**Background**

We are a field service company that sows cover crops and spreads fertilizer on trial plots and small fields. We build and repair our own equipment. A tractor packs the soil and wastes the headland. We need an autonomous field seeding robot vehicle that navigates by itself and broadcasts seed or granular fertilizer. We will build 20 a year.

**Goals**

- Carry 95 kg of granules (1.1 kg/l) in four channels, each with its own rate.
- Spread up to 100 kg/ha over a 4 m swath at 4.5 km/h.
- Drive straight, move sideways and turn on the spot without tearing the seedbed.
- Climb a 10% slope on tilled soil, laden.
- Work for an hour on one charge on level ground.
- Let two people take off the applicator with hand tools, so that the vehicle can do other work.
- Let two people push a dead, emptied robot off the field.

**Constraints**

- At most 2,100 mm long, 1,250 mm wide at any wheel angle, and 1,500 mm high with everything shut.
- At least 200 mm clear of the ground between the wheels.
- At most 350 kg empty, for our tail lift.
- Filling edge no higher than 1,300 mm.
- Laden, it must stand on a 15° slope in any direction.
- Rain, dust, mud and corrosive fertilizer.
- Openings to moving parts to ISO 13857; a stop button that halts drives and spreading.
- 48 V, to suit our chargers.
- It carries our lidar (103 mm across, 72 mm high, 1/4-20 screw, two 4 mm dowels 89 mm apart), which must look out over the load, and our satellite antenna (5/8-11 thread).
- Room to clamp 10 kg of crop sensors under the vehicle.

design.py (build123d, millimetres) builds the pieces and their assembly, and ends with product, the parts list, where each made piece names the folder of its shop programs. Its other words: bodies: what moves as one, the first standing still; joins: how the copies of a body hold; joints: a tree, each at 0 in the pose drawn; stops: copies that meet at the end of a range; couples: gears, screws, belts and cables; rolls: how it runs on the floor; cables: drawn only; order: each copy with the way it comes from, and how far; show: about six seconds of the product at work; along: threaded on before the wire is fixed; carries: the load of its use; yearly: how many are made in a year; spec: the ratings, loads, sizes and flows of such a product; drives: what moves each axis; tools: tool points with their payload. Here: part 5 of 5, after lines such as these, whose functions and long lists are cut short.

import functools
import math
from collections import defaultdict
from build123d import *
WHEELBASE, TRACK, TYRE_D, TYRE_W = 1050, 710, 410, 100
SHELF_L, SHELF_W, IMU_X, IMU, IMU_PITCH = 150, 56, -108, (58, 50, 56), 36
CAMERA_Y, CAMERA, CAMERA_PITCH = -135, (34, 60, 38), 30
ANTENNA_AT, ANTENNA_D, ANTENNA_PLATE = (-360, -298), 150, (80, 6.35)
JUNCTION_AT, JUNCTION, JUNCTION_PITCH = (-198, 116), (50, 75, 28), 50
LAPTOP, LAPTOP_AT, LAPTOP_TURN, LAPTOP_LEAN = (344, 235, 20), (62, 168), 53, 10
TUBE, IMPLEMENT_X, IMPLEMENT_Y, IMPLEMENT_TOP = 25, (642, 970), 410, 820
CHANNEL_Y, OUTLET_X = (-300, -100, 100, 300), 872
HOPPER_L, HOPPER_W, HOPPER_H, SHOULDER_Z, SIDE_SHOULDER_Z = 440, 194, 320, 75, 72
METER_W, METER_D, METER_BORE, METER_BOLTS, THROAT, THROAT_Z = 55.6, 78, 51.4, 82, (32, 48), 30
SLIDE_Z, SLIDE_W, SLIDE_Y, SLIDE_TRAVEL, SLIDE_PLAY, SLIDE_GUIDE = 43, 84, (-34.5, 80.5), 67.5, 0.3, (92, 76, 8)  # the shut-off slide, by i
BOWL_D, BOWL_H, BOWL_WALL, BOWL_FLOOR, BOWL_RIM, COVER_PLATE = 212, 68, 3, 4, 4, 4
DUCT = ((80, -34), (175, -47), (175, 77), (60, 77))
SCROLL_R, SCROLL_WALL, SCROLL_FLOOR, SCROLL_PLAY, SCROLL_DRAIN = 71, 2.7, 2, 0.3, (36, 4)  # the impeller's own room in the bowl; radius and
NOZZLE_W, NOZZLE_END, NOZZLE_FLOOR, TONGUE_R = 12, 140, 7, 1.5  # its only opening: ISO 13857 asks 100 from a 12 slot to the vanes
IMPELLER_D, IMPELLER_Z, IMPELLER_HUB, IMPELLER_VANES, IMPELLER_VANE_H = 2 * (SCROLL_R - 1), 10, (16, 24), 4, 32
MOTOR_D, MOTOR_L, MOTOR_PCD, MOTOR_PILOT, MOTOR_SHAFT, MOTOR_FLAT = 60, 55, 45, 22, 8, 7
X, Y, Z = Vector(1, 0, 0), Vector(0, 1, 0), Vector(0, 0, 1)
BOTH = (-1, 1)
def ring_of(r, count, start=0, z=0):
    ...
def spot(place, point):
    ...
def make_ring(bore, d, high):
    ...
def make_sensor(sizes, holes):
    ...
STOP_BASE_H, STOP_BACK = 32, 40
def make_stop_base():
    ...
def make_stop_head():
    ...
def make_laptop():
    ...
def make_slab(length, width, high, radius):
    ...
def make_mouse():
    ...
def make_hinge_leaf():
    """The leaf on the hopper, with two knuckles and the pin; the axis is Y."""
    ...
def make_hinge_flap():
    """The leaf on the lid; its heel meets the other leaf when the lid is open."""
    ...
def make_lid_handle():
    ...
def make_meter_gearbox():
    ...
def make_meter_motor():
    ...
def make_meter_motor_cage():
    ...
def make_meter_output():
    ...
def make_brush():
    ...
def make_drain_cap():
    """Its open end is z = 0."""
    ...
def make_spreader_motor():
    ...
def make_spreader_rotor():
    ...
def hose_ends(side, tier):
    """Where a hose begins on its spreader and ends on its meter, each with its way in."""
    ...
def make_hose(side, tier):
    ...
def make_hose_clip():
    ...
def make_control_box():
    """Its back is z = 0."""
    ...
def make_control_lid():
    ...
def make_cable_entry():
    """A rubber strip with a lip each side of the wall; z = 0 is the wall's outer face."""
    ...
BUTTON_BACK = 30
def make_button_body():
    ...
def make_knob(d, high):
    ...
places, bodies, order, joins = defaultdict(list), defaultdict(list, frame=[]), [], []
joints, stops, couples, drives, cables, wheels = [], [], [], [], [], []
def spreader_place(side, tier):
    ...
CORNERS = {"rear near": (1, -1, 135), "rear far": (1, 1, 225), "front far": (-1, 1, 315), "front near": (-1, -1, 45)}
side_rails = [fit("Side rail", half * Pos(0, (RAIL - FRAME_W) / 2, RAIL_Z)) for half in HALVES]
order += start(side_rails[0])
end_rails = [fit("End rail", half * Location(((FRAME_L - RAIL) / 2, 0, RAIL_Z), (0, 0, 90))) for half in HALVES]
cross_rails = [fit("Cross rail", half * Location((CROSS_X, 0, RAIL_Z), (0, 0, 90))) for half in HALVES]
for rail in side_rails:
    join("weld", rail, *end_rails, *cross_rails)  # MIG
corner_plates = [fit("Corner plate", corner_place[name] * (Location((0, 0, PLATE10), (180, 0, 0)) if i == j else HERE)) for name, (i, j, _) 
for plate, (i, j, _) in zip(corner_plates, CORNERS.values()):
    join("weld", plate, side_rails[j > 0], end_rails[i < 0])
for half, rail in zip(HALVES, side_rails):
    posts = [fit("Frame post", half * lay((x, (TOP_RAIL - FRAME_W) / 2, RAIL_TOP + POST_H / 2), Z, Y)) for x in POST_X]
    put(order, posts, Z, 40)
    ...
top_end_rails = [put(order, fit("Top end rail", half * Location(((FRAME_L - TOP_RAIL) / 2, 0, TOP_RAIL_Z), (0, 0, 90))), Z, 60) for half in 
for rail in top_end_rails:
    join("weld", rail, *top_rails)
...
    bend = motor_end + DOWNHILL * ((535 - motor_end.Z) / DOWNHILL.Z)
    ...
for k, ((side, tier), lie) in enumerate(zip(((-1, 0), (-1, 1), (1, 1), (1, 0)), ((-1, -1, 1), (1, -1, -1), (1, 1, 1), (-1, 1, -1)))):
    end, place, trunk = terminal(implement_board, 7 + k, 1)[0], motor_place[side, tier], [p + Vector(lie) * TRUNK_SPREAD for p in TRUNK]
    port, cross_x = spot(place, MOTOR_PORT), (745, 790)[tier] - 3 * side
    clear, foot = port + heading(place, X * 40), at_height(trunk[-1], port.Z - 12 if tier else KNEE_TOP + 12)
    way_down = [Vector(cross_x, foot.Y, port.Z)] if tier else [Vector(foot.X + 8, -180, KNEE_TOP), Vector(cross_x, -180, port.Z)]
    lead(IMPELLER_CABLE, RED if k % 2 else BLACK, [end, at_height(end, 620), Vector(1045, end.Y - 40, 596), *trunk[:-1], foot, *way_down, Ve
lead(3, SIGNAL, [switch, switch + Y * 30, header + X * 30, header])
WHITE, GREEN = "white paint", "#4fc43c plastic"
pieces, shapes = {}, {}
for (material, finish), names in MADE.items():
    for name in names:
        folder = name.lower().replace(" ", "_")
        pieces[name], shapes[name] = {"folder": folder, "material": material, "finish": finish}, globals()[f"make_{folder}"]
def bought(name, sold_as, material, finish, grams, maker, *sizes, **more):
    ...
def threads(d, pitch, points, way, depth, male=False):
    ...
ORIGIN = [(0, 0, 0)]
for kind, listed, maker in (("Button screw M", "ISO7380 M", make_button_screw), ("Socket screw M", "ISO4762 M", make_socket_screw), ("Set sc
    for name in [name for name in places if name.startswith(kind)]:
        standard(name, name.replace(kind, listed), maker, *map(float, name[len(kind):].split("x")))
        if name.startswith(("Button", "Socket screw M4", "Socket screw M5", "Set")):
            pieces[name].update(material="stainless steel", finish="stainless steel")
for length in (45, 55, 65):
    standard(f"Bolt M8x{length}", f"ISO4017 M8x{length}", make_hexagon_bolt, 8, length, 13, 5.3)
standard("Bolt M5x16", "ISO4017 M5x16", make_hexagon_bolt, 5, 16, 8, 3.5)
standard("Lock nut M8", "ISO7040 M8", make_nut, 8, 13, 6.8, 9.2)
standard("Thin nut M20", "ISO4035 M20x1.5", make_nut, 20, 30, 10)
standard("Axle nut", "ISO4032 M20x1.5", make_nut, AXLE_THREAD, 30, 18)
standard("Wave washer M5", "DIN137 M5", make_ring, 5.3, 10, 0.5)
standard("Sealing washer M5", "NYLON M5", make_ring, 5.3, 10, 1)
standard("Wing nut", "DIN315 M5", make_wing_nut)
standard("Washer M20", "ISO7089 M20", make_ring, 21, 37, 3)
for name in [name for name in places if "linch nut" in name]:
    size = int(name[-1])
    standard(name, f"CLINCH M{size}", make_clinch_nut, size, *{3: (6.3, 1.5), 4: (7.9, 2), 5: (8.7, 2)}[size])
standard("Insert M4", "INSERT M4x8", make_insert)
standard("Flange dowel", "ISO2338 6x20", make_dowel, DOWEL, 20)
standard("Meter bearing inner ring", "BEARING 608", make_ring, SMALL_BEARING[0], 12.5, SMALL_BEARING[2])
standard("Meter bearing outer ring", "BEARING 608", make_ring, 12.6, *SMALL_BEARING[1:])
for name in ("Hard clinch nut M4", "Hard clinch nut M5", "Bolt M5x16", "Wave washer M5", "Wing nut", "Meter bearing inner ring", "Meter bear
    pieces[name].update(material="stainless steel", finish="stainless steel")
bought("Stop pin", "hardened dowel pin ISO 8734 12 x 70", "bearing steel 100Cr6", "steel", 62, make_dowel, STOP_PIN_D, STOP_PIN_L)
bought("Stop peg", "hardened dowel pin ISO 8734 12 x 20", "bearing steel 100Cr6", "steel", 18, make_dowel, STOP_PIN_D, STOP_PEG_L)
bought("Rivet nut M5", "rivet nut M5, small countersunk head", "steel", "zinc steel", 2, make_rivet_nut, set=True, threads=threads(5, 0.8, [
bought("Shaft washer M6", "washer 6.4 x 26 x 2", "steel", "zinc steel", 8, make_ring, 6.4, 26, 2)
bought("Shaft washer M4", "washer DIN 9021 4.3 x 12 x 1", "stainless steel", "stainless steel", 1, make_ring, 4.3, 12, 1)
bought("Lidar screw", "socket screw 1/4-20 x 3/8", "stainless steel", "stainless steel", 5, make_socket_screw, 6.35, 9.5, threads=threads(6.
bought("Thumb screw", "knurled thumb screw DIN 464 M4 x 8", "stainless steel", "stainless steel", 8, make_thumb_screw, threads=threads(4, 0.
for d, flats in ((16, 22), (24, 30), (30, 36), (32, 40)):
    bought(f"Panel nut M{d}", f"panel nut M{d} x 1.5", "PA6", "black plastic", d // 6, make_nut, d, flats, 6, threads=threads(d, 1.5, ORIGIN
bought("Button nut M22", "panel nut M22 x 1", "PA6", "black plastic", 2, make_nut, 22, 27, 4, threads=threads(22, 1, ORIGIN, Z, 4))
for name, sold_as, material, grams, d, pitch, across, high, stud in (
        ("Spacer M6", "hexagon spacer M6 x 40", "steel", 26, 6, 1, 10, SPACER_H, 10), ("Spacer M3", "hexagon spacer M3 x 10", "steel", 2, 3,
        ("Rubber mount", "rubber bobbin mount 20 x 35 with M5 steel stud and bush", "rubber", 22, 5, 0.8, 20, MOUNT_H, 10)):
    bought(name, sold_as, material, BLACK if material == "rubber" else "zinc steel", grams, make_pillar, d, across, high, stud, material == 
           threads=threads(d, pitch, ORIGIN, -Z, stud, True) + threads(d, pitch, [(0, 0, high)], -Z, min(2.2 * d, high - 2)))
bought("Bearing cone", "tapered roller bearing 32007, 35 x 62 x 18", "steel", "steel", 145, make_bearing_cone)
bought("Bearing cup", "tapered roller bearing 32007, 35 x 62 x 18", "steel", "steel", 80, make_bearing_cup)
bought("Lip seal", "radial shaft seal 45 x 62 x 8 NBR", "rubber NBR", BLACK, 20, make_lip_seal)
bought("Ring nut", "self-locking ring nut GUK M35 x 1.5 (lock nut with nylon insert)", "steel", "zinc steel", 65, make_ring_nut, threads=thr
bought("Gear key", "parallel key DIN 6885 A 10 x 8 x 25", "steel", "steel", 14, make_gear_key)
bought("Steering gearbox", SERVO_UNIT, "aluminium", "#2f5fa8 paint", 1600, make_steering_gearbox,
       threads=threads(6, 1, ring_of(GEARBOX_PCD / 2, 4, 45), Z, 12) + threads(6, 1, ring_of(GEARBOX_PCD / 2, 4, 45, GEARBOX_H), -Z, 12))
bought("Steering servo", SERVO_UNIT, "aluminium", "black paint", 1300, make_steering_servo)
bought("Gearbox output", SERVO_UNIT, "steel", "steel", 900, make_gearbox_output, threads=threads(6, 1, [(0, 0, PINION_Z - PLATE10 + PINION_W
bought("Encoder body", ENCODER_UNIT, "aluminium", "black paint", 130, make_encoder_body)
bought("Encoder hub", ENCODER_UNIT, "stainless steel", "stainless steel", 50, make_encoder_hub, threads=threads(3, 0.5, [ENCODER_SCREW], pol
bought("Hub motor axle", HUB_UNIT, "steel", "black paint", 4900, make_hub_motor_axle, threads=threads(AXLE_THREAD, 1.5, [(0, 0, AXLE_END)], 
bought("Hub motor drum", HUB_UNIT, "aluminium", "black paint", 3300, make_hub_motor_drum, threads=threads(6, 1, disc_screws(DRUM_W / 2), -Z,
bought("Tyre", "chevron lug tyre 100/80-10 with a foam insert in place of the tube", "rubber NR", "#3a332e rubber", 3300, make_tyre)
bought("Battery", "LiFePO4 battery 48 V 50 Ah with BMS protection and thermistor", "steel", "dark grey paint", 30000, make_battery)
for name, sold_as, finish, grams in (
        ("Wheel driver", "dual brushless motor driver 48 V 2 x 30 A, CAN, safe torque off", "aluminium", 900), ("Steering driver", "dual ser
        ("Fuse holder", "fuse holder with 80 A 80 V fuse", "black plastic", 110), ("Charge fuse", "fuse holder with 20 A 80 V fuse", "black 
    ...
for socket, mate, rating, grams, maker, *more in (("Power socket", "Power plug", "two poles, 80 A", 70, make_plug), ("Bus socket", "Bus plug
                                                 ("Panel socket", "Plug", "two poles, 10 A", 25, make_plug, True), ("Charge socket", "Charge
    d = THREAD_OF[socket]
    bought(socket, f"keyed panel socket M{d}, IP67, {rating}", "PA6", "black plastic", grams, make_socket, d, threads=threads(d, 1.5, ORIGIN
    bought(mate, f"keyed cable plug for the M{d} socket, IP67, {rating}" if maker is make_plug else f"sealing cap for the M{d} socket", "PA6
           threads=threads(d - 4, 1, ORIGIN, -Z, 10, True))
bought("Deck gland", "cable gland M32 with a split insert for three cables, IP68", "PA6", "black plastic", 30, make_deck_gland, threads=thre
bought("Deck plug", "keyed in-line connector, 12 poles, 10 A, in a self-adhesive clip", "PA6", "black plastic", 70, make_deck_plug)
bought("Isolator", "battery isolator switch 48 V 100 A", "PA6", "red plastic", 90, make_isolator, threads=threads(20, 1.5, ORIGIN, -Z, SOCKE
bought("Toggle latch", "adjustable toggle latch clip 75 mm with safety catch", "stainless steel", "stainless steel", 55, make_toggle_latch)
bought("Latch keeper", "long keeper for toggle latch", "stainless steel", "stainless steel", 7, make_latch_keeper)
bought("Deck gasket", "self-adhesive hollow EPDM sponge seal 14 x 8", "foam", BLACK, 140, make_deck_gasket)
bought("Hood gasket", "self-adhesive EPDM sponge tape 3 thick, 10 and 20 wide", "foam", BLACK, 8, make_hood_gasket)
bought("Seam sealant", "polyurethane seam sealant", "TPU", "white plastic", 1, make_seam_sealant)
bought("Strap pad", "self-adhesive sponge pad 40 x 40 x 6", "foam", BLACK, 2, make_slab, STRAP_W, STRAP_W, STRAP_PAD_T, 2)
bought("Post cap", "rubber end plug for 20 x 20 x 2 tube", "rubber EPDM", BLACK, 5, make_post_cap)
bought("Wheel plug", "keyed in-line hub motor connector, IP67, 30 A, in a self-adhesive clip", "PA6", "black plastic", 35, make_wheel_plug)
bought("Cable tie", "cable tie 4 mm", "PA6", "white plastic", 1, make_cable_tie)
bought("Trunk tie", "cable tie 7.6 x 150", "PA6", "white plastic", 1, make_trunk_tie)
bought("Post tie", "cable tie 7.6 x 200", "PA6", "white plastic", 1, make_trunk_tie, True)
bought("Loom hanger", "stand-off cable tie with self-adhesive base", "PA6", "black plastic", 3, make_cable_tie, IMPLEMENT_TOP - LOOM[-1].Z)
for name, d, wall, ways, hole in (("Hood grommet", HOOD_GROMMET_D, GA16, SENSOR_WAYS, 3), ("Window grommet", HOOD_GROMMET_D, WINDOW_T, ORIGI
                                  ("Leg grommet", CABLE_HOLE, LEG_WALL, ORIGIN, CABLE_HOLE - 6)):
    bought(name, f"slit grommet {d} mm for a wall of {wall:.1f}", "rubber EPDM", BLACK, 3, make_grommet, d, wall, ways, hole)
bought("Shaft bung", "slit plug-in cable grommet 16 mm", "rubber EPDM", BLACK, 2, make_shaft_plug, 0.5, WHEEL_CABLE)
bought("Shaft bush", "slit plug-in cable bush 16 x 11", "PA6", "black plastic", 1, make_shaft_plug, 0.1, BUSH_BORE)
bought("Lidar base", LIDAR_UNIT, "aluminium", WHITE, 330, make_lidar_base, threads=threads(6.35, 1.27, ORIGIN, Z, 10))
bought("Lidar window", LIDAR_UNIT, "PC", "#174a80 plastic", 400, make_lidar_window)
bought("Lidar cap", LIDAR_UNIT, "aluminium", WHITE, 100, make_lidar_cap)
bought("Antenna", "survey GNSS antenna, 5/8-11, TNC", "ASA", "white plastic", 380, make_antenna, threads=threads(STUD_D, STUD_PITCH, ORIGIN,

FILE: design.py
bought("Antenna bumper", "survey GNSS antenna, 5/8-11, TNC", "TPU", "dark grey plastic", 20, make_ring, ANTENNA_D - 8, ANTENNA_D, 8)
bought("Inertial sensor", "inertial sensor, USB", "aluminium", "#e03048 paint", 120, make_sensor, IMU, IMU_HOLES, threads=threads(4, 0.7, IMU_HOLES, Z, 10))
bought("Camera", "camera, USB", "aluminium", "black paint", 90, make_sensor, CAMERA, CAMERA_HOLES, threads=threads(4, 0.7, CAMERA_HOLES, Z, 10))
JUNCTION_HOLES = [(0, side * JUNCTION_PITCH / 2, 0) for side in BOTH]
bought("Junction box", "sensor junction box", "ABS", "black plastic", 80, make_sensor, JUNCTION, JUNCTION_HOLES, threads=threads(4, 0.7, JUNCTION_HOLES, Z, 10))
STOP_UNIT = "emergency stop button 22 mm, latching, two break contacts 10 A"
bought("Stop base", STOP_UNIT, "PA6", "#f0a818 plastic", 45, make_stop_base, threads=threads(22, 1, ORIGIN, -Z, STOP_BACK, True))
bought("Stop head", STOP_UNIT, "PA6", "#e02038 plastic", 20, make_stop_head)
bought("Laptop", "laptop", "ABS", "dark grey plastic", 1900, make_laptop, prop=True)
bought("Laptop display", "laptop", "glass", "#b4c8dc plastic", 100, make_slab, LAPTOP[0] - 20, 176, 0.6, 1, prop=True)
bought("Mat", "mouse mat", "rubber", "#3c6450 rubber", 60, make_slab, 230, 100, 3, 8, prop=True)
bought("Mouse", "wireless mouse", "ABS", "#9fd8d8 plastic", 80, make_mouse, prop=True)
bought("Bus adapter", "USB to CAN adapter", "aluminium", "black paint", 120, make_slab, 104, 36, 26, 3, prop=True)
bought("Hinge leaf", "weld-on stop hinge 36 mm, 115 degrees", "stainless steel", WHITE, 22, make_hinge_leaf)
bought("Hinge flap", "weld-on stop hinge 36 mm, 115 degrees", "stainless steel", WHITE, 20, make_hinge_flap)
bought("Lid handle", "bridge handle 76 mm, counterbored for M5", "PA6-GF30", "black plastic", 26, make_lid_handle)
METER_UNIT = "DC motor 24 V 30 W with planetary and bevel gearbox 50:1 and encoder, IP65"
bought("Meter gearbox", METER_UNIT, "aluminium", "aluminium", 260, make_meter_gearbox, threads=threads(4, 0.7, [(side * METER_BOLTS / 2, 0, 0) for side in BOTH], Z, 10))
bought("Meter motor", METER_UNIT, "steel", "black paint", 560, make_meter_motor)
bought("Meter motor cage", METER_UNIT, "steel", "steel", 40, make_meter_motor_cage)
bought("Meter motor cap", METER_UNIT, "PA6", "#d04058 plastic", 2, make_knob, 17, 4)
bought("Meter output", METER_UNIT, "steel", "steel", 90, make_meter_output)
bought("Brush", "nylon lath brush 12 wide, back 6, bristle 10 x 0.3", "PA6", "black plastic", 6, make_brush)
bought("Drain cap", "end cap for 32 mm pipe", "rubber EPDM", BLACK, 10, make_drain_cap)
MOTOR_UNIT = "sealed DC motor 24 V 60 W 2000 rpm, IP65"
bought("Spreader motor", MOTOR_UNIT, "steel", "black paint", 420, make_spreader_motor, threads=threads(4, 0.7, ring_of(MOTOR_PCD / 2, 4, 45), -Z, 8))
bought("Spreader rotor", MOTOR_UNIT, "steel", "steel", 230, make_spreader_rotor, threads=threads(4, 0.7, [(0, 0, IMPELLER_Z + IMPELLER_HUB[1] - 0.5)], -Z, 12))
for (side, tier), name in HOSES.items():
    bought(name, f"seed hose 31 x 38, {name.lower()}", "rubber EPDM", "#6c7468 rubber", 70 if tier else 210, make_hose, side, tier)
bought("Hose clip", "worm-drive hose clip 30-45", "stainless steel", "stainless steel", 18, make_hose_clip)
bought("Control box", "ABS enclosure 205 x 170 x 148, IP65, base", "ABS", "light grey plastic", 380, make_control_box)
bought("Control lid", "ABS enclosure 205 x 170 x 148, IP65, lid", "ABS", "light grey plastic", 230, make_control_lid)
bought("Cable entry", "cable entry grommet strip, 12 ways", "rubber EPDM", BLACK, 20, make_cable_entry)
bought("Button body", "push button 22 mm, 24 V", "PA6", "light grey plastic", 25, make_button_body, threads=threads(22, 1, ORIGIN, -Z, BUTTON_BACK, True))
bought("Button cap", "push button 22 mm, 24 V", "PC", "#1c8a5c plastic", 3, make_knob, 23.6, 9)


def copies(piece):
    shape = shapes[piece]()
    return [place * shape for place in places[piece]]


if __name__ == "__main__":
    assembly = Compound(children=[
        *copies("Side rail"),  # Side rail
        *copies("End rail"),  # End rail
        *copies("Cross rail"),  # Cross rail
        *copies("Corner plate"),  # Corner plate
        *copies("Frame post"),  # Frame post
        *copies("Top side rail"),  # Top side rail
        *copies("Top end rail"),  # Top end rail
        *copies("End rail sleeve"),  # End rail sleeve
        *copies("Top rail sleeve"),  # Top rail sleeve
        *copies("Deck post"),  # Deck post
        *copies("Hitch post"),  # Hitch post
        *copies("Floor"),  # Floor
        *copies("Rivet nut M5"),  # Rivet nut M5
        *copies("Post cap"),  # Post cap
        *copies("Hanger bar"),  # Hanger bar
        *copies("Hanger post"),  # Hanger post
        *copies("Hanger foot"),  # Hanger foot
        *copies("Socket screw M5x16"),  # Socket screw M5x16
        *copies("Tool rail"),  # Tool rail
        *copies("Button screw M5x12"),  # Button screw M5x12
        *copies("Rear panel"),  # Rear panel
        *copies("Clinch nut M4"),  # Clinch nut M4
        *copies("Power socket"),  # Power socket
        *copies("Panel nut M30"),  # Panel nut M30
        *copies("Bus socket"),  # Bus socket
        *copies("Panel nut M16"),  # Panel nut M16
        *copies("Front panel"),  # Front panel
        *copies("Isolator"),  # Isolator
        *copies("Thin nut M20"),  # Thin nut M20
        *copies("Charge socket"),  # Charge socket
        *copies("Panel nut M24"),  # Panel nut M24
        *copies("Ballast bar"),  # Ballast bar
        *copies("Button screw M5x20"),  # Button screw M5x20
        *copies("Side panel"),  # Side panel
        *copies("Grab rail"),  # Grab rail
        *copies("Grab strap"),  # Grab strap
        *copies("Button screw M5x16"),  # Button screw M5x16
        *copies("Seam sealant"),  # Seam sealant
        *copies("Lower hitch strip"),  # Lower hitch strip
        *copies("Hitch bracket"),  # Hitch bracket
        *copies("Bolt M8x65"),  # Bolt M8x65
        *copies("Lock nut M8"),  # Lock nut M8
        *copies("Upper hitch strip"),  # Upper hitch strip
        *copies("Bolt M8x45"),  # Bolt M8x45
        *copies("Bearing housing"),  # Bearing housing
        *copies("Stop peg"),  # Stop peg
        *copies("Bearing cup"),  # Bearing cup
        *copies("Bearing cone"),  # Bearing cone
        *copies("Lip seal"),  # Lip seal
        *copies("Socket screw M8x25"),  # Socket screw M8x25
        *copies("Steering gearbox"),  # Steering gearbox
        *copies("Gearbox output"),  # Gearbox output
        *copies("Steering servo"),  # Steering servo
        *copies("Button screw M6x20"),  # Button screw M6x20
        *copies("Steering shaft"),  # Steering shaft
        *copies("Shaft bung"),  # Shaft bung
        *copies("Shaft bush"),  # Shaft bush
        *copies("Gear key"),  # Gear key
        *copies("Steering gear"),  # Steering gear
        *copies("Stop pin"),  # Stop pin
        *copies("Ring nut"),  # Ring nut
        *copies("Steering pinion"),  # Steering pinion
        *copies("Shaft washer M6"),  # Shaft washer M6
        *copies("Button screw M6x12"),  # Button screw M6x12
        *copies("Spacer M6"),  # Spacer M6
        *copies("Encoder plate"),  # Encoder plate
        *copies("Encoder hub"),  # Encoder hub
        *copies("Encoder body"),  # Encoder body
        *copies("Set screw M3x4"),  # Set screw M3x4
        *copies("Button screw M4x10"),  # Button screw M4x10
        *copies("Leg arm"),  # Leg arm
        *copies("Leg upright"),  # Leg upright
        *copies("Leg pad"),  # Leg pad
        *copies("Axle plate"),  # Axle plate
        *copies("Leg grommet"),  # Leg grommet
        *copies("Flange dowel"),  # Flange dowel
        *copies("Leg liner"),  # Leg liner
        *copies("Liner rib"),  # Liner rib
        *copies("Hub motor axle"),  # Hub motor axle
        *copies("Hub motor drum"),  # Hub motor drum
        *copies("Tyre"),  # Tyre
        *copies("Wheel disc"),  # Wheel disc
        *copies("Button screw M6x16"),  # Button screw M6x16
        *copies("Washer M20"),  # Washer M20
        *copies("Axle nut"),  # Axle nut
        *copies("Wheel plug"),  # Wheel plug
        *copies("Leg shroud"),  # Leg shroud
        *copies("Leg skirt"),  # Leg skirt
        *copies("Leg head"),  # Leg head
        *copies("Button screw M4x6"),  # Button screw M4x6
        *copies("Battery tray"),  # Battery tray
        *copies("Battery"),  # Battery
        *copies("Strap pad"),  # Strap pad
        *copies("Battery strap"),  # Battery strap
        *copies("Rubber mount"),  # Rubber mount
        *copies("Driver plate"),  # Driver plate
        *copies("Button screw M5x10"),  # Button screw M5x10
        *copies("Wheel driver"),  # Wheel driver
        *copies("Steering driver"),  # Steering driver
        *copies("Power plate"),  # Power plate
        *copies("Fuse holder"),  # Fuse holder
        *copies("Charge fuse"),  # Charge fuse
        *copies("Contactor"),  # Contactor
        *copies("Precharge relay"),  # Precharge relay
        *copies("Precharge resistor"),  # Precharge resistor
        *copies("Distribution block"),  # Distribution block
        *copies("Converter 12 V"),  # Converter 12 V
        *copies("Safety relay"),  # Safety relay
        *copies("Deck terminal"),  # Deck terminal
        *copies("Control plate"),  # Control plate
        *copies("Clinch nut M3"),  # Clinch nut M3
        *copies("Vehicle controller"),  # Vehicle controller
        *copies("Converter 24 V"),  # Converter 24 V
        *copies("Spacer M3"),  # Spacer M3
        *copies("Output board"),  # Output board
        *copies("Button screw M3x6"),  # Button screw M3x6
        *copies("Deck"),  # Deck
        *copies("Clinch nut M5"),  # Clinch nut M5
        *copies("Computer"),  # Computer
        *copies("Satellite receiver"),  # Satellite receiver
        *copies("Deck gland"),  # Deck gland
        *copies("Panel nut M32"),  # Panel nut M32
        *copies("Panel socket"),  # Panel socket
        *copies("Plug"),  # Plug
        *copies("Deck plug"),  # Deck plug
        *copies("Hood gasket"),  # Hood gasket
        *copies("Navigation hood"),  # Navigation hood
        *copies("Computer hood"),  # Computer hood
        *copies("Navigation wall"),  # Navigation wall
        *copies("Computer wall"),  # Computer wall
        *copies("Hood end"),  # Hood end
        *copies("Window frame"),  # Window frame
        *copies("Hood grommet"),  # Hood grommet
        *copies("Window"),  # Window
        *copies("Window grommet"),  # Window grommet
        *copies("Stop head"),  # Stop head
        *copies("Stop base"),  # Stop base
        *copies("Button nut M22"),  # Button nut M22
        *copies("Junction box"),  # Junction box
        *copies("Button screw M4x8"),  # Button screw M4x8
        *copies("Portal bar"),  # Portal bar
        *copies("Portal post"),  # Portal post
        *copies("Portal foot"),  # Portal foot
        *copies("Mast post"),  # Mast post
        *copies("Mast rung"),  # Mast rung
        *copies("Sensor shelf"),  # Sensor shelf
        *copies("Lidar plate"),  # Lidar plate
        *copies("Lidar base"),  # Lidar base
        *copies("Lidar window"),  # Lidar window
        *copies("Lidar cap"),  # Lidar cap
        *copies("Lidar screw"),  # Lidar screw
        *copies("Inertial sensor"),  # Inertial sensor
        *copies("Camera"),  # Camera
        *copies("Button screw M4x12"),  # Button screw M4x12
        *copies("Antenna plate"),  # Antenna plate
        *copies("Antenna pedestal"),  # Antenna pedestal
        *copies("Antenna"),  # Antenna
        *copies("Antenna bumper"),  # Antenna bumper
        *copies("Latch keeper"),  # Latch keeper
        *copies("Button screw M3x4"),  # Button screw M3x4
        *copies("Deck gasket"),  # Deck gasket
        *copies("Toggle latch"),  # Toggle latch
        *copies("Power plug"),  # Power plug
        *copies("Bus plug"),  # Bus plug
        *copies("Charge cap"),  # Charge cap
        *copies("Carrier front"),  # Carrier front
        *copies("Carrier side"),  # Carrier side
        *copies("Carrier rear"),  # Carrier rear
        *copies("Hopper post"),  # Hopper post
        *copies("Hopper bar"),  # Hopper bar
        *copies("Cage front post"),  # Cage front post
        *copies("Cage knee"),  # Cage knee
        *copies("Cage sill"),  # Cage sill
        *copies("Cage rear post"),  # Cage rear post
        *copies("Cage ledge"),  # Cage ledge
        *copies("Cage sleeve"),  # Cage sleeve
        *copies("Cage cross"),  # Cage cross
        *copies("Spreader shelf"),  # Spreader shelf
        *copies("Spreader bowl"),  # Spreader bowl
        *copies("Scroll"),  # Scroll
        *copies("Spreader motor"),  # Spreader motor
        *copies("Spreader rotor"),  # Spreader rotor
        *copies("Impeller"),  # Impeller
        *copies("Impeller hub"),  # Impeller hub
        *copies("Impeller vane"),  # Impeller vane
        *copies("Shaft washer M4"),  # Shaft washer M4
        *copies("Lower spreader lid"),  # Lower spreader lid
        *copies("Tapping screw 3.5x13"),  # Tapping screw 3.5x13
        *copies("Outlet vane"),  # Outlet vane
        *copies("Bolt M5x16"),  # Bolt M5x16
        *copies("Wave washer M5"),  # Wave washer M5
        *copies("Wing nut"),  # Wing nut
        *copies("Near long hose"),  # Near long hose
        *copies("Hose clip"),  # Hose clip
        *copies("Far long hose"),  # Far long hose
        *copies("Upper spreader lid"),  # Upper spreader lid
        *copies("Near short hose"),  # Near short hose
        *copies("Far short hose"),  # Far short hose
        *copies("Hopper seat"),  # Hopper seat
        *copies("Hard clinch nut M4"),  # Hard clinch nut M4
        *copies("Hopper front"),  # Hopper front
        *copies("Hard clinch nut M5"),  # Hard clinch nut M5
        *copies("Hopper rear"),  # Hopper rear
        *copies("Hinge doubler"),  # Hinge doubler
        *copies("Hopper near side"),  # Hopper near side
        *copies("Hopper side"),  # Hopper side
        *copies("Sieve"),  # Sieve
        *copies("Button screw M5x8"),  # Button screw M5x8
        *copies("Hopper lid"),  # Hopper lid
        *copies("Hinge flap"),  # Hinge flap

        *copies("Hinge leaf"),  # Hinge leaf
        *copies("Lid handle"),  # Lid handle
        *copies("Socket screw M5x10"),  # Socket screw M5x10
        *copies("Meter housing"),  # Meter housing
        *copies("Brush"),  # Brush
        *copies("Insert M4"),  # Insert M4
        *copies("Drain cap"),  # Drain cap
        *copies("Meter slide"),  # Meter slide
        *copies("Thumb screw"),  # Thumb screw
        *copies("Meter shaft"),  # Meter shaft
        *copies("Fluted roller"),  # Fluted roller
        *copies("Set screw M5x20"),  # Set screw M5x20
        *copies("Meter cover"),  # Meter cover
        *copies("Meter bearing outer ring"),  # Meter bearing outer ring
        *copies("Meter bearing inner ring"),  # Meter bearing inner ring
        *copies("Meter gearbox"),  # Meter gearbox
        *copies("Meter output"),  # Meter output
        *copies("Meter motor"),  # Meter motor
        *copies("Meter motor cage"),  # Meter motor cage
        *copies("Meter motor cap"),  # Meter motor cap
        *copies("Socket screw M4x80"),  # Socket screw M4x80
        *copies("Control box"),  # Control box
        *copies("Cable entry"),  # Cable entry
        *copies("Sealing washer M5"),  # Sealing washer M5
        *copies("Tapping screw 2.9x9.5"),  # Tapping screw 2.9x9.5
        *copies("Button body"),  # Button body
        *copies("Button cap"),  # Button cap
        *copies("Control lid"),  # Control lid
        *copies("Bolt M8x55"),  # Bolt M8x55
        *copies("Cable tie"),  # Cable tie
        *copies("Loom hanger"),  # Loom hanger
        *copies("Trunk tie"),  # Trunk tie
        *copies("Post tie"),  # Post tie
        *copies("Laptop"),  # Laptop
        *copies("Laptop display"),  # Laptop display
        *copies("Mat"),  # Mat
        *copies("Mouse"),  # Mouse
        *copies("Bus adapter"),  # Bus adapter
    ])


def steered(*angles):
    return {f"{name} steering": angle for name, angle in zip(CORNERS, angles)}


def spreading(turns):
    return {drive["joint"]: turns * (1440 if "impeller" in drive["joint"] else 360) for drive in drives if "impeller" in drive["joint"] or "meter" in drive["joint"]}


SLIDES_OPEN = {f"slide {k + 1}": SLIDE_TRAVEL for k in range(len(CHANNEL_Y))}
SPIN = math.degrees(math.atan2(WHEELBASE, TRACK))  # the steering angle for a turn on the spot
product = {
    "name": "Autonomous field robot with a four-channel seed and fertilizer applicator",
    "yearly": 20,
    "pieces": pieces, "bodies": dict(bodies), "joins": joins, "joints": joints, "stops": stops, "couples": couples, "drives": drives,
    "rolls": {"along": [-1, 0, 0], "wheels": wheels},
    "tools": [{"on": "Hopper seat-2", "at": [OUTLET_X, 0, IMPLEMENT_TOP + HOPPER_H / 2], "payload_kg": 95}],
    "carries": [{"on": [f"Hopper seat-{k + 1}" for k in range(len(CHANNEL_Y))], "newtons": 950}],
    "cables": cables,
    "order": order,
    "show": [{"move": {"lid 1": 100, "lid 3": 100}, "seconds": 0.6}, {"move": {"lid 1": 0, "lid 3": 0, **SLIDES_OPEN}, "seconds": 0.5},
             {"move": {"roll": 900, **spreading(2)}, "seconds": 2.4, "steady": True},
             {"move": steered(SPIN, -SPIN, SPIN, -SPIN), "seconds": 0.9}, {"move": steered(90, 90, 90, 90), "seconds": 1.2}, {"move": steered(0, 0, 0, 0), "seconds": 0.9}],
    "spec": {"grams": 324000,
             "size": [1860, 1070, 1340], "volts": 48,
             "flows": [{"of": "granules", "in": tuple(hose_ends(*hose)[1][0]), "out": tuple(spot(spreader_place(*hose), (DUCT[1][0] - 10, SCROLL_R - NOZZLE_W / 2, BOWL_H / 2))), "bore": 8} for hose in HOSES]},
}
